**Hand-over after the visit to the mining group: driverless-ready haul truck**

The group runs open pits for coal and overburden and replaces part of its fleet every year. It wants 30 rigid, two-axle, diesel-electric dump trucks a year. They start with drivers and later run without them, so each needs a cab and must also take every driving command electrically.

**Work**
- Payload is 300 t of broken rock, about 1.8 t/m³ loose.
- Loaded, on roads with 2 % rolling resistance: 55 km/h on the level and 10 km/h up an 8 % ramp.
- Loaded, down the same ramp at 20 km/h without using the friction brakes.
- Parked loaded on 15 %.
- Sticky rock must slide out: the floor has to fall at least 33° when raised, reached within 30 s.

**What it must fit**
- The group stocks 53/80R63 tyres, 3.78 m in diameter and rated about 82.5 t each. It will not stock another size.
- The shovels need a loading edge no higher than 7.6 m.
- Road and workshop allow 11 m of width and 17 m of length. The turning circle over the tyres may be 36 m.

**Safety**
- Steering must survive a dead engine and dead electrics.
- One burst hose may not take all the brakes.
- Someone on the ground must be able to stop the truck.
- The cab must protect the driver in a rollover, to ISO 3471.
- Drivers board in winter clothing with a bag. The usual way up should not be a ladder, and nothing may hang low while driving.

**Conditions**
Round-the-clock work in dust and falling rock, with winters to −30 °C. The group's own workshop does all repairs and wants to exchange the engine and the traction drive as complete units.

**Price**
This is a premium machine. They will pay for uptime, but not for finish.

# The design

**What 500 t does to six tyres**

I allow 200 t for the empty truck, so it weighs 500 t loaded. Four of the stocked tyres carry 330 t. Eight would put duals on the steered wheels too. Six carry 495 t, which is 1 % short, so I take single tyres in front and duals behind, and the load's position becomes critical.

The wheelbase is 6,500 mm. With the load's centre 5,400 behind the front axle, the rear axle gets 300 × 5.4 / 6.5 = 249 t, plus about 102 t of truck. The front corners must also stand a load heaped forward, with a third of the weight on their axle: 818 kN each.

Climbing 8 % with 2 % rolling resistance takes 0.10 × 500 × 9.81 = 490 kN.

**A frame that lets the wheels move**

Two box rails, 305 wide, run between the wheels. Open channels would be cheaper, but they twist easily under one-wheel loads. Webs are 25 and flanges 32, in S355.

Just behind the front struts the webs are 940 deep. At y = 1,300 each rail sees 818 kN × 1.3 m = 1,063 kN·m. With a section modulus of 16.1 million mm³ that is 66 MPa at rest, ignoring the engine's relief.

Cross tubes join the rails. Where the centre and tail tubes, hoist and body hinge meet the rails I use hollow steel castings, because plate nodes would put the welds at the corners. A collar of castings and tubes carries the front struts. Diaphragms stand behind the collar's walls and the tank beams, so that these do not bend a bare web.

**Front struts that are also kingpins**

Wishbones with a separate kingpin add joints to grease. Instead, one oil-and-nitrogen strut a side guides, springs and steers the wheel. The price is a lever of 1,020 from strut to tyre, and so 834 kN·m in the rod. A chromed 42CrMo4 tube, about 360 × 90, sees 195 MPa in bending at rest. Its bronze bushes stand 606 apart between centres and carry about 19 MPa. Bumps, cornering and fatigue come on top, and are still to be worked out for rod, bushes and rails.

Fitted play is 0.23, estimated to shrink to 0.12 at −30 °C. The rear struts use the same bushes, seals, pistons and caps.

Two 160/90 cylinders steer, linked by a tie rod. At 19 MPa they give (382 + 261) kN × 0.61 m = 393 kN·m straight ahead, and about 300 when returning from full lock. Locks of 38° and 27.7° put the outer tyre on a circle of 31.4 m by the outer wheel's angle, or 32.8 m by the inner one's.

**A rear axle on one ball**

The axle box has a nose with a spherical bearing at the centre tube, a lateral link and two struts. Four separate links would do the same with more pins. The struts stand too close together to limit roll, so stops on the rails meet the axle's flange at 3.25°.

**A motor for each rear wheel**

One central motor would need a differential and shafts through the axle. Instead, a motor sits in each end of the axle box, with room for cooling air around it. Each gives 24.6 kN·m at stall. Planetary stages of 18/54/126 and 18/33/84 teeth give 8 × 4.667 = 37.33:1, hence 920 kN·m at the wheel, with 600 rated. The ramp asks 490 × 1.89 / 2 = 463.

The hub turns on two taper roller bearings, of 800 and 750 bore, on a cast motor frame. The reducer's output turns against the motor, so at stall it pushes back with 920 × (1 + 1/37.33) = 945 kN·m. Six dowels of 80 on a 480 circle take 656 kN each, or 131 MPa in shear. Loose dowels would share this badly, so they are pressed into the frame and fit the reducer tightly. Its holes are reamed through the frame's, which makes frame and reducer a matched pair.

The engine gives 2,014 kW. I count on 80 % at the wheels, 1,610 kW. In braking, two resistor strings take 4,000 kW.

**Tipping, and its third stage**

The bed slopes 10° down toward the front, which keeps rock aboard without a tailgate. Tipping by 47° leaves a fall of 37°. Two three-stage cylinders stand outside the rails; single-stage ones would not fit under the lowered body. They take 392 L, or 23 s at the pumps' 1,018 L/min; I plan for 30 s.

At the start they give 3,871 kN × 3.35 m = 13.0 MN·m at 18 MPa. A load centred at 5,000 needs 300 × 9.81 × 2.4 m = 7.1, which leaves an ample 5.9 for the body. The third stage takes over near 30°. Load and body then need about 3.1 MN·m, and a load centred at 5,000 about 4.1. A stage of 190 would give 1,021 kN × 3.23 m = 3.3 MN·m and could stall under that load. So the third stage has 230, for 3.3 × (230/190)² = 4.8 MN·m, and the outer ones 300 and 370. At the relief's 20 MPa each cylinder pushes with 2,150 kN. That puts 364 MPa into its trunnion, which yields at 500, and about 280 into the body's brackets, which yield at 335. That covers yield only: the welds there are loaded at every tipping, and their fatigue life must be calculated before release.

The floor is 19 thick and the sides 8, in 450 HB wear steel, over box crossbeams. A canopy shields cab and decks. Hinged bars knock rocks from between the dual tyres.

**Two ways to command, one to stop**

Solenoid valves take electrical commands for steering, brakes and hoist. In parallel, the driver's wheel works a hydrostatic unit and flow amplifier that need no current. Two 50 L accumulators back the steering, which uses about 22 L from lock to lock. Front and rear brakes each have their own accumulator behind a check valve.

Stop buttons in the cab and on the bumper cut traction and hoist and apply the service brakes. Steering stays alive. The parking brakes apply 15 s after their valve loses its current, so the reducers do not carry both brakes' torque.

The cab's frame is box section 160 × 16. Its four posts yield at both ends at 8 × 177 kN·m / 1.41 m, about 1,000 kN sideways.

A stair at 36° crosses the front. Its lowest flight, at 42°, folds up by a small cylinder.

**Making thirty a year**

- **Plate and sections:** cut, bent or rolled, then welded. No press tool pays at this number. Lugs that hold a spherical bearing's pin are bored in line after welding.
- **Castings:** frame nodes, spindles, hubs and motor frames, at 60 of each a year. Seats and bolting faces are machined.
- **Pins and dowels:** turned 42CrMo4, hardened and ground.
- **Bought:** engine, alternator, stators and rotors of the wheel motors, reducers, bearings, cylinders, valves, tyres and power electronics.

**Leads, assembly and exchange**

Motor leads and the air duct cross to the axle's nose, near its pivot, where it moves least. Steering hoses pass through holes in the anchor webs.

The frame is welded first. Front corners, steering, rear axle and power module follow, then hood, decks, cab and stairs. Wheels and body come last.

Radiator, engine and alternator share a subframe on four rubber isolators and slide out forward once the diagonal stair, the hood and the battery gear on the bumper are off. A wheel drive comes off outward as a unit, held by 32 M36 bolts. The motor cannot pass the axle's hatch, so a motor fault means removing the whole drive.

**Check against the brief**

- **300 t on the stocked tyres:** missed. Each rear tyre carries 351 / 4 = 88 t; the rating allows about 274 t of payload. A heap that fills the body is worse, about 92 t a tyre. Loading forward helps the tyres, and the hoist can lift a load centred at 5,000. Strut pressures weigh the load; once another bucket like the last would take any tyre past 82.5 t, the controller flashes the outside lamps, as the sign to stop loading. The model's parts add up to about 207 t before oil and fuel, 7 over my allowance, which costs another 4 t of payload. For 300 t the finished truck may weigh no more than 495 − 300 = 195 t, so at least 12 t must come off, and the body must carry its load near 5,000. Even then every tyre stands at its full rating, so both axles are to be weighed, and loading always has to stop at 82.5 t a tyre.
- **Room for 1.8 t/m³ rock:** 167 m³ needed, about 170 heaped at 2:1 by estimate; to be worked out again for the body that carries its load near 5,000, and tested.
- **55 km/h:** missed by estimate at the model's weight. At 500 t rolling takes 98 kN, or 1,500 kW; air drag on about 60 m² of front adds some 115 kW, which uses up the 1,610. At 507 t rolling takes 20 kW more; at 495 t some 10 would be left. So the weight must come down and the losses from engine to wheels be worked out, or the engine be stronger, before the speed is tested. Gearing allows 65.
- **10 km/h up 8 %:** met by calculation, 1,610 / 490 = 3.3 m/s, or 11.8 km/h.
- **20 km/h down 8 %:** met on ratings; 294 kN needs 818 kW a motor, rated 1,000.
- **Parking on 15 %:** met on ratings, 988 kN against 728.
- **Floor fall of 33°:** met by calculation, 37° by the cylinders' stroke, with 4.8 MN·m in the third stage against 3.1, or 4.1 with the load at 5,000; to be tested loaded.
- **Raised in 30 s:** 30 s planned, 7 of them on top of the pumps' 23, which leaves no margin; the flow through valve and hoses is to be worked out first, then tested loaded.
- **Loading edge:** met, 6.88 m.
- **Width and length:** met, 9.6 m over the body's rock deflectors and 15.1 m.
- **Turning circle:** met, at most about 33 m over the tyres.
- **Steering with engine and electrics dead:** provided; accumulator reserve to be tested, as is steering on the spot.
- **Burst hose, ground stop:** separate brake circuits and a bumper button are provided; function to be tested.
- **Rollover:** to be tested to ISO 3471.
- **Boarding:** met for the usual way up, by stairs at 36° and 42°, the lower one folding.
- **Nothing low while driving:** met. The stair's lowest flight folds up, and the second way up, an upright ladder, ends at the bumper. Fixed steps below it would hang to 640 above the ground, so a chain ladder lies in a case on the bumper's side. A cord lets it down from the landing, and it is packed away again before driving.
- **Driverless running:** commands are provided. Radars and cameras look ahead and back. The camera on the right would leave the left side unwatched, so each side also has a radar at the deck's edge, 4.6 m up. It faces 45° down and sees 75° to either hand. A man 1 m out from the back of the rear tyre is 7.7 m behind it, 1.3 m out and 3.4 m down, which is 67° off its axis. What the radars see in dust is to be tested before the driver leaves.
- **−30 °C, dust and rock:** strut play remains by estimate; the frame's S355 and castings still need a grade with proven impact toughness in that cold; the whole truck is to be tested.
- **Exchange as units:** met for the power module and wheel drives.
- **Price:** not costed.

The model below still has the heavier truck with its load at 5,400. Weight and load position must be settled before it is released for building.

design.py (build123d, millimetres) builds the pieces and their assembly, and ends with product, the parts list, where each made piece names the folder of its shop programs. Part 1 of 6:

FILE: design.py
"""Diesel-electric mining haul truck of 300 t payload. +x is its left, +y its rear; the front axle lies at y = 0."""
from collections import namedtuple
from contextlib import contextmanager
from functools import cache, wraps
from math import acos, asin, atan2, ceil, cos, degrees, dist, hypot, radians, sin, sqrt, tan

from build123d import *


# ---------------------------------------------------------------- named sizes

# Wheels and axles
TYRE_R, TYRE_W, TREAD_DEPTH, TREAD_LUGS = 1890, 1380, 100, 38
RIM_R, RIM_W, RIM_FLANGE, RIM_WALL, RIM_DISC = 800, 965, 127, 25, 40
WHEEL_BOLTS, WHEEL_PCD, INNER_PCD, WHEEL_PILOT, INNER_PILOT = 24, 1320, 1478, 1240, 1410
AXLE_Z, WHEELBASE, FRONT_X, INNER_X, OUTER_X = TYRE_R, 6500, 3440, 2370, 3930

# Frame
RAIL_IN, RAIL_W, WEB_T, FLANGE_T = 850, 305, 25, 32
RAIL_OUT, RAIL_X = RAIL_IN + RAIL_W, RAIL_IN + RAIL_W / 2
RAIL_LOW, RAIL_MID, RAIL_TOP, RAIL_DEEP = 1430, 2370, 3468, 1754
NODE_Y, NODE_HALF, NODE_WALL, TAIL_Y = 3700, 600, 50, 6800
CENTRE_TUBE, TAIL_TUBE, COLLAR_TOP, COLLAR_LOW = (NODE_Y, 1650, 500), (7400, 3100, 450), (0, 4130, 400), (0, 1620, 300)  # y, z, diameter
COLLAR_X, OUTRIGGER_H, OUTRIGGER_W, OUTRIGGER_X, OUTRIGGER_Y = 2110, 350, 250, 4200, (-1300, 1000)
LUG_T, LUG_GAP, SHIM_T, SKIM = 60, 160, 3, 0.5  # SKIM: what is ground off a tube's diameter or a plate's face

# Struts and steering
STRUT_D, STRUT_BORE, ROD_D, ROD_WALL, BUSH_H, SEAL_H, GLAND_H, PISTON_H, CAP_H = 500, 420.5, 359.5, 90, 200, 35, 50 - SKIM, 100, 100  # honed from tube 500 x 40, ground from tube 360 x 90
BUSH_PLAY, STOP_RING_H, DAMPING_GAP, CORD, GROOVE = 0.25, 40, 0.6, 3.55, (212, 217, 2.7)  # the cap's O-ring; its groove: radii and depth
KINGPIN_X, FRONT_STROKE, FRONT_HOUSING, MOUNT_T = 2420, 374, (2600, 3920), 60
SOCKET_Z, SOCKET_FLOOR, SOCKET_D, SOCKET_FLAT, ARM_T = (1260, 2280), 150, 560, 6, 120
STEER_Z = SOCKET_Z[0] - ARM_T - LUG_GAP / 2
TIE_PIN, PUSH_PIN, ANCHOR_PIN = (-400, 1100), (-150, 600), (150, 400)  # the first two from the kingpin
INNER_LOCK, TIE_D, STEER_NECK, DOWEL_D, DOWEL_OUT, ARM_DOWEL_R = 38, 140, 250, 80, 50, 200
REAR_STRUT_X, REAR_STRUT_Y, REAR_PINS, REAR_STROKE, REAR_HOUSING, STRUT_NECK = 580, 7850, (1200, TAIL_TUBE[1]), 236, (1974, 2750), 250

# Rear axle and wheel drives
PIVOT, BOX_R, BOX_T, BOX_X, BOX_FLANGE = (4200, 1650), 700, 40, 1500, 100
NOSE_Y, NOSE_X, NOSE_T, LINK_X, LINK_Z, AXLE_ROLL = 4480, 300, 30, (-500, 630), 2980, 3
BOX_FLANGE_D, STOP_ROLL, STOP_T, STOP_AHEAD = 1500, 3.25, 80, 50  # the axle meets its stops at STOP_ROLL; the link swings its rising end STOP_AHEAD forward
FIRST_STAGE, SECOND_STAGE = (6, 18, 54, 126), (12, 18, 33, 84)  # module; teeth of sun, planet and ring
JOURNAL_D, ROTOR_SEAT_D, ROTOR_BEARING_W, SHOULDER_D, PARK_FLATS = 120, 215, 40, 140, 100  # the rotor's bearings 6224, their shoulders on its shaft, and the parking brake's spline
FRONT_DISC_R, FRONT_DISC_T, REAR_DISC_R, REAR_DISC_T, DISC_PITCH, DOWEL_PIN, DOWEL_ROOM = 620, 30 - 2 * SKIM, 320, 50, 150, (25, 70), 12

# Body and hoist
BED_Y, BED_Z, BED_SLOPE, BED_LENGTH, BODY_X, CORNER_R, SIDE_TOP, KNEE_Y = 3050, 3850, 10, 7500, 4180, 1300, 6880, 8300
FLOOR_T, WALL_T, SIDE_T, ROOF_T, TOP_RAIL = 19, 12, 8, 5, (300, 120)
FLOOR_X, BODY_OUT = BODY_X - CORNER_R, BODY_X + TOP_RAIL[1]
BEAM_U, BEAM_W, BEAM_H, BEAM_T, CROSSBEAM_T = (250, 1550, 2650, 3750, 4950, 6150, 7330), 260, 260, 10, 16
RUNNER_GAP, RUNNER_T, SOLE_Z, PAD_Y = 405, 20, 3540, (2950, 4700, 5500, 6250)
HINGE, HINGE_D, HINGE_LUG, TIP = (TAIL_TUBE[0], 3880), 200, 50, 47
HOIST_X, HOIST_LOW, HOIST_TOP = 1440, CENTRE_TUBE[:2], (4000, 3780)
DEFLECTOR_W, EJECTOR_PIN, EJECTOR_X = 1380, (4650, -200), (INNER_X + OUTER_X) / 2
ARCH_R, CROWN_Z, CANOPY_Y, CANOPY_X, CANOPY_CORNER, FASCIA_T, FASCIA_UP, FASCIA_DOWN = 24000, 7480, -3480, 3355, -2930, 10, 50, 450
RIB_X, RIB_W, RIB_H, CROSS_RIB_Y, ARCH_BEAM_Y, WING_X, WING_Y = (1230, 2870), 200, 165, (-2450, -1650, -850), -50, 4670, (-2750, 2240)

# Bumper, hood, decks and stairs
BUMPER_Y, BUMPER_X, BUMPER_CORNER, BUMPER_BACK, BUMPER_END, BUMPER_Z, BUMPER_T = -4480, 1760, (2540, -4080), -3900, -2950, (1430, 1700), 20
HOOD_X, HOOD_Y, HOOD_Z, GRILLE_BAR, LOUVRES = 1800, -3620, 4940, 140, 16
DECK_Z, DECK_T, DECK_X, DECK_Y, DECK_CORNER, DECK_BEAM, DECK_BEAM_X = 4720, 8, 4250, (-2500, 1400), (3700, -2000), (120, 280), (1100, 2300, 4000)
FASCIA_Z, SKIRT_T, FOOT_T, SEAT_T = (4440, 4750), 6, 25, 20
RAIL_D, RAIL_WALL, RAIL_BEND, KNEE_D, RAIL_H, KNEE_H = 42, 5, 100, 34, 930, 450
STAIR_Y, STAIR_X, STAIR_SLOPE, STAIR_STEPS, STRINGER_T, LANDING_X = (-4450, -3750), -1810, 36, 14, 10, -2500
LADDER_Y, RUNG_PITCH, STEEP_X, STEEP_FOOT = (-4020, -3440), 300, (2020, 2500), -3250
FLIGHT_HINGE, FLIGHT_SLOPE, FLIGHT_LENGTH, FLIGHT_W, FOLD, LEVER, FOLD_ANCHOR, FOLD_Y = (2790, 1600), 42, 1730, 540, 100, 230, (2020, 1560), -4545
CLEANER, CAN_PITCH = (3235, -2520, 4220), 528
CAB_X, CAB_Y, CAB_Z, CAB_POST, CAB_BASE = (2100, 3800), (-1150, 950), 6330, 160, 30
CABINET_X, CABINET_Y, CABINET_Z = (-1650, 1250), (-600, 300), 6290
GRID_X, GRID_Y, GRID_Z, DRUM = (-3200, -1960), (-600, 900), 6480, (5480, 650, 860)  # drum: height of its axis, radius, length
MIRROR_Y = -1500

# Power module and tanks
CRANK_Z, SUBFRAME_X, SUBFRAME_Y, SUBFRAME_Z, MODULE_SEAT_Y = 2550, 700, (-3450, 2500), (1820, 2000), (-2000, 1700)
SUBFRAME_TIE_T, SEAT_HOLE, CUSHION_D, CUSHION_H, MOUNT_SLEEVE_D, SNUBBER_T, MOUNT_BOLT = 40, 120, 240, 50, 80, 20, 36  # CUSHION_H: as its sleeve squeezes it
RADIATOR_Y, ENGINE_Y, ALTERNATOR_Y, PUMP_Y, FAN_Z = -3180, -2200, 750, 2400, 3250
EXHAUST_D, EXHAUST_BORE, ELBOW_R, EXHAUST_X, EXHAUST_UP, EXHAUST_Y, EXHAUST_RISE = 219, 211, 305, 250, 1150, 1780, 9  # DN 200 pipe
TANK_IN, TANK_Y, TANK_Z, FUEL_LENGTH, OIL_LENGTH, TANK_BEAM_Y = 1350, (2560, 3420), (2040, 3580), 2600, 1200, (2680, 2980)

# Metric hexagon bolts and nuts: pitch, clearance hole, width across flats, height of head and of nut
METRIC = {
    4: (0.7, 4.5, 7, 2.8, 3.2), 5: (0.8, 5.5, 8, 3.5, 4.7), 6: (1, 6.6, 10, 4, 5.2), 8: (1.25, 9, 13, 5.3, 6.8), 12: (1.75, 13.5, 18, 7.5, 10.8), 16: (2, 17.5, 24, 10, 14.8),
    20: (2.5, 22, 30, 12.5, 18), 24: (3, 26, 36, 15, 21.5), 30: (3.5, 33, 46, 18.7, 25.6), 36: (4, 39, 55, 22.5, 31),
}
EAR_BOLTS = {4: 16, 6: 25, 8: 20, 12: 30}  # lengths that leave a diameter of thread or more under a unit's ear
EDGE_BREAK, LONG_EDGE = 0.4, 600  # the chamfer on a dressed plate's long cut edges. All other cut edges are dressed with the seams before painting, and drawn square
PIN_PLAY, LUG_PLAY, PRESS, PIN_HEAD, EAR_T, GAP = 0.1, 0.25, 0.09, 20, 10, 0.15  # LUG_PLAY: a pin through two welded lugs; GAP: the fit-up of a weld

S355, WEAR, CAST, ALLOY, BRONZE = "structural steel S355", "wear steel 450 HB", "cast steel", "alloy steel 42CrMo4", "phosphor bronze"
CREAM, WHITE, DARK, GREY, RED = "#ddd5b9 paint", "#eeeeea paint", "#43474e paint", "#77736c paint", "#c0282e paint"

# ---------------------------------------------------------------- sketches and stock forms

Via = namedtuple("Via", "x y")  # in an outline: the middle of an arc. (x, y, r) is a rounded corner
BASE = (Align.CENTER, Align.CENTER, Align.MIN)


def draw(points):
    """A closed outline of lines and arcs."""
    way = []
    for k, point in enumerate(points):
        if len(point) == 2 or not point[2]:
            way.append(point if isinstance(point, Via) else tuple(point[:2]))
            continue
        here = Vector(*point[:2])
        a, b = ((Vector(*points[(k + step) % len(points)][:2]) - here).normalized() for step in (-1, 1))
        half, r = acos(a.dot(b)) / 2, point[2]
        start, peak, end = here + a * (r / tan(half)), here + (a + b).normalized() * (r / sin(half) - r), here + b * (r / tan(half))
        way += [(start.X, start.Y), Via(peak.X, peak.Y), (end.X, end.Y)]
    for k, point in enumerate(way):
        before = way[k - 1]
        if isinstance(point, Via):
            ThreePointArc(before, tuple(point), way[(k + 1) % len(way)])
        elif not isinstance(before, Via) and dist(before, point) > 1e-6:
            Line(before, point)


def sketch(outline, holes=(), windows=(), plane=Plane.XY):
    """An outline (or a diameter) with round holes (x, y, d) and windows."""
    with BuildSketch(plane) as face:
        for loop in (outline, *windows):
            if isinstance(loop, (int, float)):
                Circle(loop / 2)
                continue
            with BuildLine():
                draw(loop)
            make_face(mode=Mode.ADD if loop is outline else Mode.SUBTRACT)
        for x, y, d in holes:
            with Locations((x, y)):
                Circle(d / 2, mode=Mode.SUBTRACT)
    return face.sketch


def rect(x0, x1, y0, y1, r=0):
    return [(x0, y0, r), (x1, y0, r), (x1, y1, r), (x0, y1, r)]


def centred(w, h, r=0):
    return rect(-w / 2, w / 2, -h / 2, h / 2, r)


def symmetric(half):
    """The whole of an outline whose half on +x is given."""
    return [*half, *(Via(-p.x, p.y) if isinstance(p, Via) else (-p[0], *p[1:]) for p in reversed(half) if p[0])]


def at_angle(r, angle, centre=(0, 0)):
    return centre[0] + r * cos(radians(angle)), centre[1] + r * sin(radians(angle))


def arc(centre, r, start, end):
    return [at_angle(r, start, centre), Via(*at_angle(r, (start + end) / 2, centre)), at_angle(r, end, centre)]


def hexagon(flats):
    return [at_angle(flats / sqrt(3), 60 * k) for k in range(6)]


def beside(path, by):
    """The path that runs so far to the left of this one."""
    ways = [(Vector(*b[:2]) - Vector(*a[:2])).normalized() for a, b in zip(path, path[1:])]
    lefts = [Vector(-w.Y, w.X) for w in ways]
    shifts = [(a + b) * (by / (1 + a.dot(b))) for a, b in zip([lefts[0], *lefts], [*lefts, lefts[-1]])]
    return [(p[0] + s.X, p[1] + s.Y) for p, s in zip(path, shifts)]


def bend_radius(t):
    return t * (1.5 if t < 3 else 2 if t < 6 else 2.5 if t < 12 else 4)


def face_line(path, t, far=False):
    """One face of a bent sheet that lies to the left of the path, with its radii."""
    turns = [(b[0] - a[0]) * (c[1] - b[1]) - (b[1] - a[1]) * (c[0] - b[0]) for a, b, c in zip(path, path[1:], path[2:])]
    radii = [0, *(bend_radius(t) + t * ((turn > 0) != far) for turn in turns), 0]
    return [(*p, r) for p, r in zip(beside(path, t * far), radii)]


def plate(t, outline, holes=(), windows=()):
    """Flat plate about its middle plane."""
    with BuildPart() as part:
        extrude(sketch(outline, holes, windows, Plane.XY.offset(-t / 2)), t, dir=(0, 0, 1))
    return part.part


def disc(t, d, bore=0, holes=()):
    return plate(t, d, [*holes, (0, 0, bore)] if bore else holes)


def folded(t, path, width):
    """Bent strip: the sheet lies to the left of the path."""
    return plate(width, face_line(path, t) + face_line(path, t, far=True)[::-1])


def rolled(t, r, start, end, width, centre=(0, 0)):
    """Rolled plate of inner radius r between two angles."""
    return plate(width, arc(centre, r, start, end) + arc(centre, r + t, end, start))


def turned(profile):
    """A profile of (radius, height) revolved about Z."""
    with BuildPart() as part:
        revolve(sketch(profile, plane=Plane.XZ), Axis.Z)
    return part.part


def tube(d, bore, length):
    with BuildPart() as part:
        extrude(sketch(d, [(0, 0, bore)] if bore else ()), length)
    return part.part


def beam(w, h, wall, length, start=0, end=0):
    """Box section along Z; start and end are mitres across its width."""
    with BuildPart() as part:
        extrude(sketch(centred(w, h, 2 * wall), windows=[centred(w - 2 * wall, h - 2 * wall, wall)], plane=Plane.XY.offset(-w)), length + 2 * w)
        split(bisect_by=Plane((0, 0, 0), z_dir=(-tan(radians(start)), 0, 1)), keep=Keep.TOP)
        split(bisect_by=Plane((0, 0, length), z_dir=(-tan(radians(end)), 0, 1)), keep=Keep.BOTTOM)
    return part.part


def pipe(path, d=RAIL_D, wall=RAIL_WALL, radius=RAIL_BEND):
    """Tube bent along a path."""
    with BuildPart() as part:
        with BuildLine() as line:
            FilletPolyline(*path, radius=radius)
        sweep(sketch(d, [(0, 0, d - 2 * wall)], plane=Plane(Vector(path[0]), z_dir=Vector(path[1]) - Vector(path[0]))), line.wire())
    return part.part


def block(x0, x1, y0, y1, z0, z1, r=0, mode=Mode.ADD):
    """Feature: a block with its upright edges rounded."""
    extrude(sketch(rect(x0, x1, y0, y1, r), plane=Plane.XY.offset(z0)), z1 - z0, dir=(0, 0, 1), mode=mode)


def boss(d, a, b, mode=Mode.ADD):
    """Feature: a cylinder from a to b."""
    with Locations(Plane(a, z_dir=Vector(b) - Vector(a))):
        Cylinder(d / 2, dist(a, b), align=BASE, mode=mode)


def cased(w, h, depth, r=8):
    """A unit on a base with a bolt ear at each end of its width."""
    with BuildPart() as part:
        block(-w / 2 - 44, w / 2 + 44, -min(h / 2, 30), min(h / 2, 30), 0, EAR_T, 8)
        block(-w / 2, w / 2, -h / 2, h / 2, 0, depth, r)
    return part.part


# ---------------------------------------------------------------- places

UP, DOWN, LEFT, RIGHT, AFT, AHEAD = (0, 0, 1), (0, 0, -1), (1, 0, 0), (-1, 0, 0), (0, 1, 0), (0, -1, 0)


def along(origin, z, x=None):
    return Plane(origin, x or (LEFT if abs(Vector(z).normalized().X) < 0.5 else UP), z).location


def side(x, y=0, z=0):
    """A lengthwise plane, drawn in (y, z)."""
    return along((x, y, z), LEFT, AFT)


def across(y, x=0, z=0):
    """A cross plane, drawn in (x, z)."""
    return along((x, y, z), AHEAD, LEFT)


def level(z, x=0, y=0):
    return Pos(x, y, z)


def opposite(place, flip):
    """The place on the truck's other side, for a piece that is symmetric across its own axis flip."""
    plane = Plane(place)
    origin, x, z = (Vector(-v.X, v.Y, v.Z) for v in (plane.origin, plane.x_dir, plane.z_dir))
    return Plane(origin, -x if flip == "x" else x, -z if flip == "z" else z).location


def both(*places, flip="z"):
    return [p for place in places for p in (place, opposite(place, flip))]


def twin(*places):
    return both(*places, flip="y")


def circle(place, pcd, count, z=0, under=False):
    """Places on a pitch circle; under turns them over."""
    return [place * Pos(*at_angle(pcd / 2, (k + 0.5) * 360 / count), z) * Rot(180 * under, 0, 0) for k in range(count)]


def grid(place, xs, ys, z=0, under=False):
    return [place * Pos(x, y, z) * Rot(180 * under, 0, 0) for x in xs for y in ys]


def span(a, b, x=None):
    return along(a, Vector(b) - Vector(a), x)


# ---------------------------------------------------------------- the parts list and its bolted joints

PIECES, PLACES, BODY, MAKE, BOLTED, LEAD_HOLES, DOWEL_HOLES = {}, {}, {}, {}, {}, [], []
Joint = namedtuple("Joint", "d length places through into body grip")
BoltHole = namedtuple("BoltHole", "place d length tapped reamed")


def bolted(name, d, length, places, through, into=None, body="frame", grip=0):
    """Bolts Md x length through some pieces, into a tapped one or, after grip, into nuts."""
    BOLTED[name] = Joint(d, length, places, through.split(", "), into, body, grip)


def lead_holes(places, through, d=16, depth=25):
    """Ways for cables and hoses, drilled like the clearance holes of bolts."""
    LEAD_HOLES.append(Joint(d, depth, places, through.split(", "), None, None, 0))


def dowelled(places, through):
    """Reamed holes for dowel pins that are driven in flush with the first piece."""
    DOWEL_HOLES.append(Joint(*DOWEL_PIN, places, through.split(", "), None, None, 0))


def by_ears(name, places, w, into, title=None, body="frame", d=12, sheet=0):
    """Two bolts through a unit's ears: tapped, or with nuts behind a sheet of that thickness."""
    bolts = [bolt for place in places for bolt in grid(place, (-w / 2 - 24, w / 2 + 24), (0,), EAR_T)]
    if sheet:
        bolted(title or name, d, 30, bolts, f"{name}, {into}", None, body, EAR_T + sheet)
    else:
        bolted(title or name, d, EAR_BOLTS[d], bolts, name, into, body)


@cache
def bolt_holes(name):
    """The holes that the bolted joints ask of a piece, in its own coordinates."""
    box, holes = MAKE[name].blank().bounding_box(), []
    for joint in (*BOLTED.values(), *LEAD_HOLES, *DOWEL_HOLES):
        if name != joint.into and name not in joint.through:
            continue
        for place in (copy.inverse() * bolt for copy in PLACES[name] for bolt in joint.places):
            head, way = place.position, -Plane(place).z_dir
            shank = [head + way * s for s in range(1, joint.length, 2)]
            inside = [p for p in shank if all(lo < v < hi for lo, v, hi in zip(box.min, p, box.max))]
            known = any((inside[0] - h.place.position).cross(Plane(h.place).z_dir).length < 1 and (inside[0] - h.place.position).length < h.length for h in holes) if inside else True
            hole = BoltHole(place, joint.d, joint.length, name == joint.into, joint in DOWEL_HOLES)
            if not known and min(crossing(name, hole), default=joint.length) < joint.length:
                holes.append(hole)
    return holes


def crossing(name, hole):
    """How far below the bolt's head its axis enters the piece, and leaves it again."""
    head, way = hole.place.position, -Plane(hole.place).z_dir
    depths = sorted({round((point - head).dot(way), 3) for point, _ in MAKE[name].blank().find_intersection_points(Axis(head, way))})
    return [depth for depth in depths if depth >= 0][:2]


def hole_profile(hole, made):
    """A dowel's hole; a clearance hole; or a thread 2 pitches past the bolt's tip, and 2 more of core hole."""
    if hole.reamed:
        return rect(0, hole.d / 2, -hole.length - DOWEL_ROOM, 0)
    pitch, clear = METRIC[hole.d][:2]
    if not (hole.tapped and made):
        return rect(0, (hole.d if hole.tapped else clear) / 2, -hole.length - pitch, 0)
    thread, core = hole.length + 2 * pitch, (hole.d - pitch) / 2
    return [(0, 0), (0, -thread - 2 * pitch - 0.6 * core), (core, -thread - 2 * pitch), (core, -thread), (hole.d / 2, -thread), (hole.d / 2, 0)]


def long_cut_edges(shape):
    """The long edges of a plate and the rims of its round openings, without the lines where its bends begin."""
    rims = [(edge, face.normal_at(edge @ 0.5)) for face in shape.faces() for edge in face.edges() if edge.length > LONG_EDGE or edge.is_closed]
    return [edge for k, (edge, normal) in enumerate(rims) if any(edge.is_same(other) and normal.get_angle(beyond) > 45 for other, beyond in rims[:k])]


def listed(places, body, dressed=False, **words):
    """Enters a piece in the parts list, and gives it its bolt holes. {} in the name of its body stands for left or right.
    dressed: hands meet its cut edges, which are broken with a hand beveller before welding."""
    def enter(build):
        name = build.__name__.removeprefix("make_").replace("_", " ").capitalize()

        @cache
        @wraps(build)
        def make():
            cutters = [hole.place * turned(hole_profile(hole, "folder" in PIECES[name])) for hole in bolt_holes(name)]
            with BuildPart() as part:
                add(make.blank())
                if dressed:
                    chamfer(long_cut_edges(part.part), EDGE_BREAK)
                if cutters:
                    add(cutters, mode=Mode.SUBTRACT)
            return part.part

        make.blank, make.piece, make.dressed = cache(build), name, dressed
        PIECES[name] = words if "bought" in words else {"folder": name.lower().replace(" ", "_"), **words}
        PLACES[name], BODY[name], MAKE[name] = places if isinstance(places, list) else [places], body, make
        return make
    return enter


def made(places, body="frame", material=S355, finish=CREAM, dressed=False):
    return listed(places, body, dressed, material=material, finish=finish)


def bought(name, kg, finish, places, body="frame", material=S355):
    return listed(places, body, bought=name, grams=round(1000 * kg), finish=finish, material=material)


# ---------------------------------------------------------------- frame: two box rails with cast nodes

HORN_TOP = BUMPER_Z[1] - BUMPER_T - FLANGE_T
FRONT_TOP = [(BUMPER_BACK, HORN_TOP), (-2650, HORN_TOP), (-1700, RAIL_MID), (1300, RAIL_MID), (2700, RAIL_TOP), (NODE_Y - NODE_HALF, RAIL_TOP)]
FRONT_BOTTOM = [(NODE_Y - NODE_HALF, RAIL_DEEP), (2600, RAIL_DEEP), (1500, RAIL_LOW), (BUMPER_BACK, RAIL_LOW)]
REAR_BOTTOM = [(TAIL_Y, 2792), (5800, 2792), (4580, RAIL_DEEP), (NODE_Y + NODE_HALF, RAIL_DEEP)]
RAILS, WEBS = both(side(RAIL_X)), both(side(RAIL_IN + WEB_T / 2), side(RAIL_OUT - WEB_T / 2))
LUG_OFFSETS = (-(LUG_GAP + LUG_T) / 2, (LUG_GAP + LUG_T) / 2)
ANCHOR_WEB_Y, ANCHOR_HOLE = [ANCHOR_PIN[1] + way * 130 for way in (-1, 1)], (420, 1450)  # the hoses' way through those webs: x, z
DIAPHRAGM_H, DIAPHRAGMS = RAIL_MID - RAIL_LOW, [(y, RAIL_LOW) for y in (-450, COLLAR_LOW[0], ANCHOR_WEB_Y[0], 450)] + [(y, RAIL_DEEP) for y in TANK_BEAM_Y]


@made(RAILS, dressed=True)
def make_front_bottom_flange():
    return folded(FLANGE_T, FRONT_BOTTOM, RAIL_W)


@made(WEBS)
def make_front_web():
    return plate(WEB_T, face_line(FRONT_TOP, FLANGE_T) + face_line(FRONT_BOTTOM, FLANGE_T))


@made(both(*(across(y, RAIL_X, floor + DIAPHRAGM_H / 2) for y, floor in DIAPHRAGMS)))
def make_diaphragm():
    """Behind the collar upright's walls, the collar's low tube, the front anchor web and each tank beam, so that none of them bends a bare web."""
    return plate(20, centred(RAIL_W - 2 * WEB_T, DIAPHRAGM_H, 20), [(0, 0, 80)])


@made(RAILS)
def make_front_top_flange():
    return folded(FLANGE_T, FRONT_TOP, RAIL_W)


@made(RAILS)
def make_rear_bottom_flange():
    return folded(FLANGE_T, REAR_BOTTOM, RAIL_W)


@made(WEBS)
def make_rear_web():
    return plate(WEB_T, [(NODE_Y + NODE_HALF, RAIL_TOP), (TAIL_Y, RAIL_TOP), *face_line(REAR_BOTTOM, FLANGE_T)])


@made(both(*(across(WHEELBASE + y, RAIL_X, (REAR_BOTTOM[0][1] + RAIL_TOP) / 2) for y in LUG_OFFSETS)))
def make_link_diaphragm():
    """Behind each of the link's lugs, and on each side of the axle's stops."""
    return plate(30, centred(RAIL_W - 2 * WEB_T, RAIL_TOP - REAR_BOTTOM[0][1], 20))


@made(both(level(RAIL_TOP + FLANGE_T / 2, RAIL_X)))
def make_rear_top_flange():
    return plate(FLANGE_T, rect(-RAIL_W / 2, RAIL_W / 2, NODE_Y + NODE_HALF, TAIL_Y))


def lofted(rows, wall=0):
    """The outside of a cast node, or the room inside a wall. Rows: height along the pull, half width, lower and upper edge."""
    with BuildPart() as part:
        for z, half, low, high in rows:
            add(sketch(rect(wall - half, half - wall, low + 1.3 * wall, high - 1.3 * wall, 30 if wall else 25), plane=Plane.XY.offset(z)))
        loft(ruled=True)
    return Solid(Shell([Face(face.outer_wire()) if face.is_planar else face for face in part.faces()])).fix()


def socket(d):
    """The machined bore for a skimmed tube of that stock size."""
    return d - SKIM + 2 * GAP


def node(rows, bores):
    """A hollow box casting, open at both ends, with sockets (height, diameter) across its parting."""
    with BuildPart() as part:
        add(lofted(rows))
        for height, d in bores:
            boss(d, (-RAIL_W, height, 0), (RAIL_W, height, 0), Mode.SUBTRACT)
        add(lofted(rows, NODE_WALL), mode=Mode.SUBTRACT)
    return part.part


HOIST_NODE = [(-NODE_HALF, 165, 1710, 3512), (0, 182, 1200, 3528), (NODE_HALF, 165, 1710, 3512)]
HOIST_BORES = [(CENTRE_TUBE[1], socket(CENTRE_TUBE[2]))]
TAIL_NODE = [(-380, 168, 2900, 3950), (0, 182, 2730, 4200), (HINGE[0] - TAIL_Y, 165, 2748, 3512)]
SLEEVE_D = 280
TAIL_BORES = [(TAIL_TUBE[1], socket(TAIL_TUBE[2])), (HINGE[1], socket(SLEEVE_D))]
UPRIGHT = [(0, 470, -1500, 1425), (COLLAR_X - RAIL_OUT, 445, -440, 1000)]
UPRIGHT_Z, UPRIGHT_PAD = 3000, 80
CORNER_LENGTH = 400


@made(both(across(NODE_Y, RAIL_X), flip="x"), material=CAST)
def make_hoist_node():
    return node(HOIST_NODE, HOIST_BORES)


@made(both(across(HINGE[0], RAIL_X), flip="x"), material=CAST)
def make_tail_node():
    return node(TAIL_NODE, TAIL_BORES)


def upright_room():
    (z0, *foot), (z1, *head) = UPRIGHT
    share = (z1 - UPRIGHT_PAD) / z1
    return lofted([(z0, *foot), (z1 - UPRIGHT_PAD, *(a + (b - a) * share for a, b in zip(foot, head)))], 42)


@made(both(side(RAIL_OUT, 0, UPRIGHT_Z), flip="x"), material=CAST)
def make_collar_upright():
    """A hollow pyramid on the rail's outer web; its thick end takes the strut's bolts."""
    with BuildPart() as part:
        add(lofted(UPRIGHT))
        add(upright_room(), mode=Mode.SUBTRACT)
    return part.part


def corner_outside():
    with BuildPart() as part:
        add(sketch(rect(-470, 470, -320, 295, 60)))
        add(sketch(centred(500, 500, 60), plane=Plane.XY.offset(CORNER_LENGTH)))
        loft(ruled=True)
    return part.part


def corner_room(bore):
    with BuildPart() as part:
        add(sketch(rect(-400, 400, -265, 240, 60)))
        add(sketch(centred(470, 420, 60), plane=Plane.XY.offset(CORNER_LENGTH - 130)))
        loft(ruled=True)
        boss(bore, (0, 0, 0), (0, 0, CORNER_LENGTH))
    return part.part


@made(both(along((RAIL_OUT, *COLLAR_TOP[:2]), RIGHT, AHEAD), flip="x"), material=CAST)
def make_collar_corner():
    """Bridges the upright's mouth, and is the socket of the collar's top tube."""
    with BuildPart() as part:
        add(corner_outside())
        add(corner_room(socket(COLLAR_TOP[2])), mode=Mode.SUBTRACT)
    return part.part


def crosswise(y, z, half):
    return side(-half, y, z)


TUBE_END, TUBE_WALL = 1230, 30


@made(crosswise(*COLLAR_TOP[:2], RAIL_IN + 50))
def make_collar_top_tube():
    return tube(COLLAR_TOP[2] - SKIM, COLLAR_TOP[2] - 50, 2 * (RAIL_IN + 50))


@made(crosswise(*COLLAR_LOW[:2], RAIL_IN))
def make_collar_low_tube():
    return tube(COLLAR_LOW[2], COLLAR_LOW[2] - 50, 2 * RAIL_IN)


@made(crosswise(*CENTRE_TUBE[:2], TUBE_END))
def make_centre_tube():
    return tube(CENTRE_TUBE[2] - SKIM, CENTRE_TUBE[2] - 2 * TUBE_WALL, 2 * TUBE_END)


@made(crosswise(*TAIL_TUBE[:2], TUBE_END))
def make_tail_tube():
    return tube(TAIL_TUBE[2] - SKIM, TAIL_TUBE[2] - 2 * TUBE_WALL, 2 * TUBE_END)


TRUNNION_IN, TRUNNION_D, TRUNNION_BODY, HOIST_EYE = 850, 200, 240, LUG_GAP - 2


@made(both(*(side(x, *HOIST_LOW) for x in (TRUNNION_IN + 50, TUBE_END - 50))))
def make_trunnion_disc():
    return disc(60, CENTRE_TUBE[2] - 2 * TUBE_WALL - 2 * GAP, TRUNNION_BODY + 2 * GAP)


@made(twin(along((TRUNNION_IN, *HOIST_LOW), LEFT)), material=ALLOY, finish="steel")
def make_trunnion():
    seat, r = HOIST_X - LUG_GAP / 2 - TRUNNION_IN, (TRUNNION_D - PIN_PLAY) / 2
    big = TRUNNION_BODY / 2
    return turned([(0, 0), (big, 0), (big, seat), (r, seat), (r, seat + LUG_GAP - 3), (r - 3, seat + LUG_GAP), (0, seat + LUG_GAP)])


SLEEVE_LENGTH, BUSH_WALL = RUNNER_GAP - 2, 15.25
SLEEVES = twin(along((RAIL_X - SLEEVE_LENGTH / 2, *HINGE), LEFT))


@made(SLEEVES)
def make_hinge_sleeve():
    return tube(SLEEVE_D - SKIM, HINGE_D + 2 * BUSH_WALL, SLEEVE_LENGTH)


@made(twin(*(along((RAIL_X + way * SLEEVE_LENGTH / 2, *HINGE), (-way, 0, 0)) for way in (1, -1))), material=BRONZE, finish="bronze")
def make_hinge_bush():
    r, out = HINGE_D / 2, HINGE_D / 2 + BUSH_WALL + PRESS / 2
    return turned([(r, 0), (out, 0), (out, 118), (out - 1, 120), (r, 120)])


def tube_lug(d, pin, pin_d, edge, rim=70):
    """A lug that is threaded on a cross tube of diameter d, with a pin's bore at the given distance."""
    big = d / 2 + rim
    angle = degrees(acos((big - edge) / pin))
    return plate(LUG_T, arc((0, 0), big, angle, 360 - angle) + arc((pin, 0), edge, -angle, angle), [(0, 0, socket(d)), (pin, 0, pin_d)])


@made([side(x, *CENTRE_TUBE[:2]) for x in LUG_OFFSETS])
def make_pivot_lug():
    return tube_lug(CENTRE_TUBE[2], PIVOT[0] - NODE_Y, 160, 170)


@made(both(*(side(REAR_STRUT_X + x, *TAIL_TUBE[:2]) for x in LUG_OFFSETS)))
def make_tail_lug():
    """Its narrow rim leaves room for the strut's cap when the axle rolls."""
    return tube_lug(TAIL_TUBE[2], REAR_STRUT_Y - TAIL_TUBE[0], 120, 130, 55)


def foot_lug(t, d, edge, foot, reach):
    """A lug with its bore at the origin and its foot at x = -reach."""
    return plate(t, [(-reach, foot / 2), (-reach, -foot / 2), *arc((0, 0), edge, -85, 85)], [(0, 0, d)])


@made([across(WHEELBASE + y, LINK_X[1], LINK_Z) * Rot(0, 0, 180) for y in LUG_OFFSETS])
def make_link_lug():
    return foot_lug(LUG_T, 120, 130, 330, RAIL_IN - LINK_X[1])


@made(both(across(WHEELBASE - STOP_AHEAD)))
def make_axle_stop():
    """The rim of the axle's flange lands on its sloped foot and ends the roll."""
    heel, toe = ((x, AXLE_Z + BOX_FLANGE_D / 2 + x * tan(radians(STOP_ROLL))) for x in (BOX_X - BOX_FLANGE, BOX_X + 30))
    low, top = REAR_BOTTOM[0][1] - FLANGE_T, RAIL_TOP + FLANGE_T
    return plate(STOP_T, [(RAIL_OUT, top), (RAIL_OUT, low), heel, toe, (toe[0], toe[1] + 100), (RAIL_OUT + 80, top)])


ANCHOR_TOP, ANCHOR_HALF = SOCKET_Z[0], 290


@made([across(y) for y in ANCHOR_WEB_Y])
def make_anchor_web():
    """Leads the steering cylinders' push, 850 kN at the relief pressure, into both rails."""
    return plate(40, symmetric([(ANCHOR_HALF, ANCHOR_TOP), (RAIL_IN, RAIL_LOW), (RAIL_IN, 1750)]), [(way * ANCHOR_HOLE[0], ANCHOR_HOLE[1], 120) for way in (1, -1)])


@made(level(ANCHOR_TOP - ARM_T / 2, 0, ANCHOR_PIN[1]))
def make_steering_anchor():
    return plate(ARM_T, centred(2 * ANCHOR_HALF, 320, 40), [(way * ANCHOR_PIN[0], 0, 120) for way in (1, -1)])


BEAM_BOTTOM = DECK_Z - DECK_T - DECK_BEAM[1]
SEAT_TOP = BEAM_BOTTOM - FOOT_T
OUTRIGGER_Z = SEAT_TOP - SEAT_T - OUTRIGGER_H / 2
DECK_FEET = [(x, y) for y in OUTRIGGER_Y for x in DECK_BEAM_X]


@made(both(*(level(RAIL_MID + FLANGE_T, RAIL_X, y) for y in OUTRIGGER_Y), flip="x"))
def make_deck_post():
    return beam(200, 200, 16, OUTRIGGER_Z - OUTRIGGER_H / 2 - RAIL_MID - FLANGE_T)


@made(twin(*(along((0, y, OUTRIGGER_Z), LEFT) for y in OUTRIGGER_Y)))
def make_outrigger():
    """The two under the cab take its rollover moment, 1490 kN m when plastic."""
    return beam(OUTRIGGER_H, OUTRIGGER_W, 16, OUTRIGGER_X)


@made(both(*(level(SEAT_TOP - SEAT_T / 2, x, y) for x, y in DECK_FEET)))
def make_deck_seat():
    return plate(SEAT_T, centred(160, 440, 20))


PAD_T, MODULE_PAD_Z = 25, SUBFRAME_Z[0] - SUBFRAME_TIE_T - CUSHION_H
BODY_PADS = both(*(level(SOLE_Z, RAIL_X, y) for y in PAD_Y), flip="x")
MODULE_WEB_Y = CUSHION_D / 2 + 30


@made([place * Pos(0, 0, -(PAD_T + SOLE_Z - RAIL_TOP - FLANGE_T) / 2) for place in BODY_PADS])
def make_pad_shim():
    return plate(SOLE_Z - PAD_T - RAIL_TOP - FLANGE_T, centred(260, 260, 20))


@made([place * Pos(0, 0, -PAD_T / 2) for place in BODY_PADS], material="rubber NR", finish="black rubber")
def make_body_pad():
    return plate(PAD_T, centred(230, 230, 20))


@made([level(MODULE_PAD_Z - PAD_T / 2, 0, y) for y in MODULE_SEAT_Y])
def make_module_seat():
    """The mounts' collars sit in its two holes, under the subframe's beams."""
    return plate(PAD_T, centred(2 * RAIL_IN, 2 * MODULE_WEB_Y + 50), [(way * SUBFRAME_X, 0, SEAT_HOLE) for way in (1, -1)])


@made([across(y + way * MODULE_WEB_Y, 0, MODULE_PAD_Z - PAD_T) for y in MODULE_SEAT_Y for way in (-1, 1)], dressed=True)
def make_module_seat_web():
    """Two make each seat a cross member from rail to rail; the mounts' lower cushions hang between them."""
    return plate(20, rect(-RAIL_IN, RAIL_IN, -110, 0))


TANK_BEAM, TANK_SEAT_TOP = 200, TANK_Z[0] - FOOT_T


@made(twin(*(along((RAIL_OUT, y, TANK_SEAT_TOP - SEAT_T - TANK_BEAM / 2), LEFT) for y in TANK_BEAM_Y)))
def make_tank_beam():
    return beam(TANK_BEAM, 150, 10, 1500)


TANK_FEET = [(x, sum(TANK_Y) / 2) for x in (1550, 2400)]


@made(both(*(level(TANK_SEAT_TOP - SEAT_T / 2, *foot) for foot in TANK_FEET)))
def make_tank_seat():
    return plate(SEAT_T, centred(200, TANK_Y[1] - TANK_Y[0], 20))


# ---------------------------------------------------------------- bumper, with the platform for the folding stair

BUMPER_FACE = [(-BUMPER_CORNER[0], BUMPER_END), (-BUMPER_CORNER[0], BUMPER_CORNER[1]), (-BUMPER_X, BUMPER_Y), (BUMPER_X, BUMPER_Y), BUMPER_CORNER, (BUMPER_CORNER[0], BUMPER_END)]
BUMPER_SKIN, BUMPER_MID, BUMPER_LEADS = 12, sum(BUMPER_Z) / 2, (0, -3800)
BUMPER_INSIDE = face_line(BUMPER_FACE, BUMPER_SKIN, far=True)


@made(across(BUMPER_BACK - BUMPER_T / 2), dressed=True)
def make_bumper_back():
    return plate(BUMPER_T, rect(BUMPER_INSIDE[0][0], BUMPER_INSIDE[-1][0], RAIL_LOW - FLANGE_T, BUMPER_Z[1] - BUMPER_T), [(0, BUMPER_MID, 80)])


@made(level(BUMPER_Z[1] - BUMPER_T / 2), dressed=True)
def make_bumper_top():
    return plate(BUMPER_T, BUMPER_INSIDE, windows=[rect(-1500, 1500, -3450, BUMPER_END - 120, 60)], holes=[(*BUMPER_LEADS, 120)])


@made(level(BUMPER_MID), dressed=True)
def make_bumper_face():
    return folded(BUMPER_SKIN, BUMPER_FACE, BUMPER_Z[1] - BUMPER_Z[0])


@made(level(BUMPER_Z[0] + BUMPER_SKIN / 2))
def make_bumper_bottom():
    back = BUMPER_BACK - BUMPER_T
    return plate(BUMPER_SKIN, [(BUMPER_INSIDE[0][0], back), *BUMPER_INSIDE[1:-1], (BUMPER_INSIDE[-1][0], back)])


@made(both(side(1670, -4350, 1320) * Rot(0, 0, -90)))
def make_tow_eye():
    return foot_lug(60, 70, 85, 200, BUMPER_Z[0] - 1320)


def bumper_edge(y):
    """Where the bumper's slanted corner lies at y."""
    return BUMPER_X + (y - BUMPER_Y) * (BUMPER_CORNER[0] - BUMPER_X) / (BUMPER_CORNER[1] - BUMPER_Y)


CHEEK_T, FOLD_PIN, PLATFORM_X = 20, 40, FLIGHT_HINGE[0] - 130


def platform_cheek(root):
    return plate(CHEEK_T, [(root, BUMPER_Z[1]), (root, BUMPER_Z[0]), *arc(FLIGHT_HINGE, 100, -90, 90)], [(*FLIGHT_HINGE, FOLD_PIN)])


@made(across(STAIR_Y[0] + CHEEK_T / 2), dressed=True)
def make_front_cheek():
    return platform_cheek(bumper_edge(STAIR_Y[0] + CHEEK_T))


@made(across(STAIR_Y[1] - CHEEK_T / 2))
def make_back_cheek():
    return platform_cheek(BUMPER_CORNER[0])


@made(level(BUMPER_Z[1] - BUMPER_T / 2))
def make_platform():
    near, far = STAIR_Y[0] + CHEEK_T, STAIR_Y[1] - CHEEK_T
    return plate(BUMPER_T, [(bumper_edge(near), near), (PLATFORM_X, near), (PLATFORM_X, far), (BUMPER_CORNER[0], far), BUMPER_CORNER])


# ---------------------------------------------------------------- struts: oil and nitrogen, the same pieces front and rear

KINGPIN, REAR_STRUT = Pos(KINGPIN_X, 0, 0), Pos(REAR_STRUT_X, REAR_STRUT_Y, 0)
FRONT_PISTON = FRONT_HOUSING[1] - FRONT_STROKE / 2 - PISTON_H
REAR_PISTON = REAR_HOUSING[1] - REAR_STROKE / 2 - PISTON_H
FRONT_BUSHES = (FRONT_HOUSING[0], FRONT_PISTON - FRONT_STROKE / 2 - STOP_RING_H - BUSH_H)
REAR_BUSHES = (REAR_HOUSING[0], REAR_PISTON - REAR_STROKE / 2 - STOP_RING_H - BUSH_H)
FRONT_ROD, REAR_ROD = SOCKET_Z[0] + SOCKET_FLOOR, REAR_PINS[0] + STRUT_NECK + 60
ROD_BORE = ceil(ROD_D) - 2 * ROD_WALL
HOUSINGS, RODS = ["frame"] * 2 + ["{} rear strut"] * 2, ["{} spindle"] * 2 + ["{} rear rod"] * 2


def in_struts(front, rear):
    return twin(KINGPIN * Pos(0, 0, front), REAR_STRUT * Pos(0, 0, rear))


@made(twin(KINGPIN * Pos(0, 0, FRONT_HOUSING[0])))
def make_front_housing():
    return tube(STRUT_D, STRUT_BORE, FRONT_HOUSING[1] - FRONT_HOUSING[0])


@made(twin(REAR_STRUT * Pos(0, 0, REAR_HOUSING[0])), "{} rear strut")
def make_rear_housing():
    return tube(STRUT_D, STRUT_BORE, REAR_HOUSING[1] - REAR_HOUSING[0])


@made(in_struts(FRONT_HOUSING[0] - GLAND_H / 2, REAR_HOUSING[0] - GLAND_H / 2), HOUSINGS)
def make_strut_gland():
    """The bushes stand on it; the seal is bolted under its ground face."""
    return disc(GLAND_H, STRUT_D - 24, ceil(ROD_D) + 6)


ROD_SEALS = in_struts(*(housing[0] - GLAND_H - SEAL_H for housing in (FRONT_HOUSING, REAR_HOUSING)))


@bought(f"flanged cartridge with rod seal, wiper and face O-ring, for a rod of {ROD_D}, 400 bar", 21, "steel", ROD_SEALS, HOUSINGS)
def make_rod_seal():
    """Comes off downward, and leaves the bushes in place."""
    r, out = ROD_D / 2, STRUT_D / 2 - 12
    return turned([(r, 0), (out, 0), (out, SEAL_H), (r + 2, SEAL_H), (r, SEAL_H - 6)])


@made(in_struts(FRONT_BUSHES[0], REAR_BUSHES[0]) + in_struts(FRONT_BUSHES[1], REAR_BUSHES[1]), HOUSINGS * 2, BRONZE, "bronze")
def make_strut_bush():
    """Frozen in. Fitted, it leaves the chromed rod 0.23 of play, and 0.12 at -30 C."""
    return tube(STRUT_BORE + PRESS, ROD_D + BUSH_PLAY, BUSH_H)


@made(twin(KINGPIN * Pos(0, 0, FRONT_BUSHES[0] + BUSH_H)), finish="steel")
def make_bush_spacer():
    return tube(STRUT_BORE - PIN_PLAY, ceil(STRUT_BORE) - 32, FRONT_BUSHES[1] - FRONT_BUSHES[0] - BUSH_H)


@made(in_struts(FRONT_BUSHES[1] + BUSH_H, REAR_BUSHES[1] + BUSH_H), HOUSINGS, finish="steel")
def make_stop_ring():
    """Frozen in. It takes the piston's rebound, and keeps the bushes down when frost loosens them."""
    return tube(STRUT_BORE + PRESS, ceil(STRUT_BORE) - 50, STOP_RING_H)


@made(twin(KINGPIN * Pos(0, 0, FRONT_ROD)), "{} spindle", ALLOY, "chrome")
def make_front_rod():
    return tube(ROD_D - PIN_PLAY, ROD_BORE, FRONT_PISTON - FRONT_ROD)


@made(twin(REAR_STRUT * Pos(0, 0, REAR_ROD)), "{} rear rod", ALLOY, "chrome")
def make_rear_rod():
    return tube(ROD_D - PIN_PLAY, ROD_BORE, REAR_PISTON - REAR_ROD)

@made(in_struts(FRONT_PISTON, REAR_PISTON), RODS, finish="steel")
def make_strut_piston():
    """Its rim ends the stroke on stop ring and cap. Oil that is squeezed past it damps: 130 kN at 0.5 m/s."""
    return tube(STRUT_BORE - 2 * DAMPING_GAP, ROD_BORE, PISTON_H)


@made(twin(KINGPIN * Pos(0, 0, FRONT_ROD + 40)), "{} spindle", finish="steel")
def make_rod_plug():
    return disc(40, ROD_BORE - 2 * GAP)


@made(twin(REAR_STRUT * Pos(0, 0, REAR_ROD - 30)), "{} rear rod")
def make_rod_end():
    return disc(60, ROD_D - 24)


CAP_PORT, SENSOR_W, CAP_HOLD = 130, 60, ((0, -243), (0, 243))
STRUT_SENSORS = [p * Pos(CAP_PORT, 0, 0) * Rot(0, 0, 90) for p in in_struts(FRONT_HOUSING[1] + CAP_H, REAR_HOUSING[1] + CAP_H)]


def cap_plate():
    """The two small holes, outside the seal, hold it on the mill's table."""
    return disc(CAP_H, STRUT_D + 10, holes=[(CAP_PORT, 0, 12), *((*at, 8.5) for at in CAP_HOLD)])


@made(in_struts(FRONT_HOUSING[1] + CAP_H / 2, REAR_HOUSING[1] + CAP_H / 2), HOUSINGS)
def make_strut_cap():
    with BuildPart() as part:
        add(cap_plate())
        add(turned(rect(*GROOVE[:2], -CAP_H / 2, GROOVE[2] - CAP_H / 2)), mode=Mode.SUBTRACT)
    return part.part


@bought(f"O-ring 425 x {CORD}, NBR 90", 0.02, "black rubber", in_struts(*(housing[1] + GROOVE[2] - CORD / 2 for housing in (FRONT_HOUSING, REAR_HOUSING))), HOUSINGS, "rubber NBR")
def make_cap_ring():
    with BuildPart() as part:
        Torus((425 + CORD) / 2, CORD / 2)
    return part.part


@bought("strut charging valve with face seal and pressure sensor 400 bar", 1, "steel", STRUT_SENSORS, HOUSINGS)
def make_strut_sensor():
    return cased(SENSOR_W, SENSOR_W, 50)


MOUNT_X, MOUNT_Z = COLLAR_X + MOUNT_T, (2640, 3880)


@made(both(side(COLLAR_X + MOUNT_T / 2)))
def make_strut_mount():
    return plate(MOUNT_T, rect(-420, 420, *MOUNT_Z, 40))


@made(both(side(COLLAR_X + 20)))
def make_strut_stop():
    """Takes the wheel's load off the strut's bolts."""
    return plate(40, rect(-380, 380, MOUNT_Z[1], MOUNT_Z[1] + 90, 10))


@made(both(*(level(z, KINGPIN_X) * Rot(over, 0, 0) for z in (2680, 3260, 3840) for over in (0, 180))))
def make_strut_saddle():
    back, r = MOUNT_X - KINGPIN_X, STRUT_D / 2 + GAP
    return plate(40, [(back, 400), (back, 90), *arc((0, 0), r, 160, 80), (r * cos(radians(80)), 290)])


EYE_T = 100
STRUT_EYES = both(*(side(REAR_STRUT_X, REAR_STRUT_Y, z) * Rot(0, 0, turn) for z, turn in zip(REAR_PINS, (-90, 90))))
LINK_EYES = [across(WHEELBASE, x, LINK_Z) * Rot(0, 0, turn) for x, turn in zip(LINK_X, (180, 0))]
EYE_BODIES = ["{} rear rod"] * 2 + ["{} rear strut"] * 2 + ["link"] * 2


@made(side(LINK_X[0] + STRUT_NECK, WHEELBASE, LINK_Z), "link")
def make_link_tube():
    return tube(TIE_D, TIE_D - 50, LINK_X[1] - LINK_X[0] - 2 * STRUT_NECK)


bolted("strut caps", 20, 130, [b for p in in_struts(FRONT_HOUSING[1], REAR_HOUSING[1])[:2] for b in circle(p, 460, 24, CAP_H)], "Strut cap", "Front housing")
bolted("rear caps", 20, 130, [b for p in in_struts(FRONT_HOUSING[1], REAR_HOUSING[1])[2:] for b in circle(p, 460, 24, CAP_H)], "Strut cap", "Rear housing", "{} rear strut")
bolted("rod seals", 20, 60, [b for p in ROD_SEALS for b in circle(p, 426, 12, 0, True)], "Rod seal", "Strut gland", [body for body in HOUSINGS for _ in range(12)])
by_ears("Strut sensor", STRUT_SENSORS, SENSOR_W, "Strut cap", body=[body for body in HOUSINGS for _ in range(2)])
bolted("struts", 36, 110, twin(*grid(side(MOUNT_X), (-330, 330), [first + 130 * k for first in (2770, 3360) for k in range(4)])), "Strut mount", "Collar upright")

# ---------------------------------------------------------------- spindles, steering and front hubs

FRONT_HUB = along((FRONT_X, 0, AXLE_Z), LEFT)
FRONT_HUBS, SOCKET_S, SEAT_FACE, DISC_FACE, CARRIER_FACE = twin(FRONT_HUB), KINGPIN_X - FRONT_X, -30, -400, -540
ARM_DOWELS, DOWEL_DEPTH = [at_angle(ARM_DOWEL_R, 90 * k) for k in range(4)], DOWEL_OUT + 5
FRONT_BEARINGS = ((400, 600, -330, -205), (300, 460, 180, 280))  # bore, outside, from, to
SPINDLE_END, FRONT_DISC_S, FRONT_DISC_PCD, CARRIER_T = FRONT_BEARINGS[1][3] - SHIM_T, DISC_FACE - FRONT_DISC_T / 2, 686, 40
SPINDLE = [(0, SOCKET_S), (255, SOCKET_S), (255, -620), (275, -600), (350, -600), (350, CARRIER_FACE), (230, CARRIER_FACE), (230, -330), (200, -330), (200, -205), (190, -190), (152, 150), (150, 180), (150, SPINDLE_END), (0, SPINDLE_END)]
SPINDLE_CORE = [(0, SOCKET_S), (160, SOCKET_S), (160, -600), (120, -205), (75, 180), (75, SPINDLE_END), (0, SPINDLE_END)]
FRONT_HUB_SECTION = [(300, DISC_FACE), (385, DISC_FACE), (380, -130), (410, -100), (700, -100), (700, SEAT_FACE), (WHEEL_PILOT / 2 - 0.2, SEAT_FACE), (WHEEL_PILOT / 2 - 0.2, 10), (560, 10), (540, -20), (380, -20), (355, 5), (315, 180), (310, 345), (230, 345), (230, 180), (210, 180), (212, 150), (280, -100), (280, -205), (300, -205)]


@made(FRONT_HUBS, "{} spindle", CAST)
def make_spindle():
    """A socket for the strut's rod, and a hollow stub axle."""
    low, high = (z - AXLE_Z for z in SOCKET_Z)
    with BuildPart() as part:
        add(turned(SPINDLE))
        boss(SOCKET_D, (low, 0, SOCKET_S), (high, 0, SOCKET_S))
        split(bisect_by=Plane.XY.offset(SOCKET_S - SOCKET_D / 2 + SOCKET_FLAT), keep=Keep.TOP)  # for gate and risers
        add(turned(SPINDLE_CORE), mode=Mode.SUBTRACT)
        boss(ROD_D, (low + SOCKET_FLOOR, 0, SOCKET_S), (high, 0, SOCKET_S), Mode.SUBTRACT)
        for y, z in ARM_DOWELS:
            add(along((low, y, SOCKET_S + z), LEFT) * turned([(0, 0), (DOWEL_D / 2, 0), (DOWEL_D / 2, DOWEL_DEPTH), (0, DOWEL_DEPTH + 0.3 * DOWEL_D)]), mode=Mode.SUBTRACT)
    return part.part


ARM = KINGPIN * Pos(0, 0, SOCKET_Z[0] - ARM_T)
ARM_ANGLE = degrees(atan2(TIE_PIN[1], TIE_PIN[0]))
ARM_WAIST = (*at_angle(870, ARM_ANGLE + 4), 300)


@made(both(ARM * Pos(0, 0, ARM_T / 2)), "{} spindle")
def make_steering_arm():
    """Waisted on its inner edge, where the cylinder's rod rises past it at full lock and full droop."""
    return plate(ARM_T, [*arc((0, 0), SOCKET_D / 2 + 10, ARM_ANGLE + 80, ARM_ANGLE + 280), *arc(TIE_PIN, 130, ARM_ANGLE - 82, ARM_ANGLE + 100), ARM_WAIST], [(*TIE_PIN, 120), (*PUSH_PIN, 120), *((*at, DOWEL_D) for at in ARM_DOWELS)])


def level_eye(a, b):
    """At a, its neck toward b."""
    return level(STEER_Z, *a) * Rot(0, 0, degrees(atan2(a[1] - b[1], a[0] - b[0])))


TIE_AT, PUSH_AT = ((KINGPIN_X + pin[0], pin[1]) for pin in (TIE_PIN, PUSH_PIN))
TIE_EYES, PUSH_EYES, ANCHOR_EYES = (both(level_eye(*ends)) for ends in ((TIE_AT, (0, TIE_AT[1])), (PUSH_AT, ANCHOR_PIN), (ANCHOR_PIN, PUSH_AT)))


@made(TIE_EYES + STRUT_EYES + LINK_EYES, ["tie rod"] * 2 + EYE_BODIES)
def make_large_eye():
    return foot_lug(EYE_T, 180, 140, 240, STRUT_NECK)


@made(side(STRUT_NECK - TIE_AT[0], TIE_AT[1], STEER_Z), "tie rod")
def make_tie_tube():
    return tube(TIE_D, TIE_D - 50, 2 * (TIE_AT[0] - STRUT_NECK))


def turned_about(pin, angle):
    """Where a pin of the left steering arm lies after steering by angle."""
    return at_angle(hypot(*pin), degrees(atan2(pin[1], pin[0])) + angle, (KINGPIN_X, 0))


def outer_lock():
    """How far the outer wheel turns when the inner one is at full lock."""
    x, y = turned_about(TIE_PIN, INNER_LOCK)
    reach, arm = hypot(x + KINGPIN_X, y), hypot(*TIE_PIN)
    return degrees(atan2(y, x + KINGPIN_X) + acos((reach**2 + arm**2 - (2 * TIE_AT[0]) ** 2) / (2 * reach * arm))) - (180 - ARM_ANGLE)


OUTER_LOCK, STEER_LENGTH = outer_lock(), dist(PUSH_AT, ANCHOR_PIN)
STEER_STROKE = [dist(turned_about(PUSH_PIN, angle), ANCHOR_PIN) - STEER_LENGTH for angle in (INNER_LOCK, -OUTER_LOCK)]
STEER_UNIT = "hydraulic cylinder 160/90, 25 MPa, with stroke sensor"


def barrel(bore, rod, neck, stroke, eye, eye_t, piston):
    """A cylinder's barrel along -X from its eye; the piston starts against its base."""
    base, head = neck + bore / 4, neck + bore / 4 + piston + stroke
    with BuildPart() as part:
        add(foot_lug(eye_t, eye, 0.8 * eye, eye, neck))
        boss(1.25 * bore, (-neck, 0, 0), (-head - bore / 2, 0, 0))
        for x in (base + bore / 4, head):
            boss(bore / 4, (-x, 0, 0), (-x, -0.85 * bore, 0))  # oil ports
        boss(bore, (-base, 0, 0), (-head, 0, 0), Mode.SUBTRACT)
        boss(rod, (-head, 0, 0), (-head - bore, 0, 0), Mode.SUBTRACT)
    return part.part


def piston_rod(bore, rod, neck, closed, eye, eye_t, piston):
    """The rod along -X from its eye, for a cylinder of that closed length."""
    end = closed - neck - bore / 4
    with BuildPart() as part:
        add(foot_lug(eye_t, eye, 0.8 * eye, eye, eye))
        boss(rod - PIN_PLAY, (-eye, 0, 0), (-end, 0, 0))
        boss(bore - PIN_PLAY, (piston - end, 0, 0), (-end, 0, 0))
    return part.part


@bought(STEER_UNIT, 150, CREAM, [eye * Rot(180, 0, 0) for eye in ANCHOR_EYES], "{} steering barrel")
def make_steering_barrel():
    """Its ports face forward, away from the tie rod's sweep."""
    return barrel(160, 90, STEER_NECK, STEER_STROKE[1] - STEER_STROKE[0], 180, 80, 100)


@bought(STEER_UNIT, 105, "chrome", PUSH_EYES, "{} steering rod")
def make_steering_rod():
    return piston_rod(160, 90, STEER_NECK, STEER_LENGTH + STEER_STROKE[0], 180, 80, 100)


def taper_ring(bore, outside, start, end, cup, way):
    """One ring of a taper roller bearing; the cone is drawn with its rollers. way: 1 if the large end of the cone lies at end."""
    low, high = (bore / 2 + (outside - bore) / 2 * share + 0.1 * cup for share in (0.62, 0.82)[::way])
    return turned([(low, start), (high, end), ((outside if cup else bore) / 2, end), ((outside if cup else bore) / 2, start)])


def roller_name(bearing):
    return f"taper roller bearing {bearing[0]} x {bearing[1]} x {bearing[3] - bearing[2]}"


@bought(roller_name(FRONT_BEARINGS[0]), 75, "steel", FRONT_HUBS, "{} spindle")
def make_front_inner_cone():
    return taper_ring(*FRONT_BEARINGS[0], False, -1)


@bought(roller_name(FRONT_BEARINGS[0]), 40, "steel", FRONT_HUBS, "{} front wheel")
def make_front_inner_cup():
    return taper_ring(*FRONT_BEARINGS[0], True, -1)
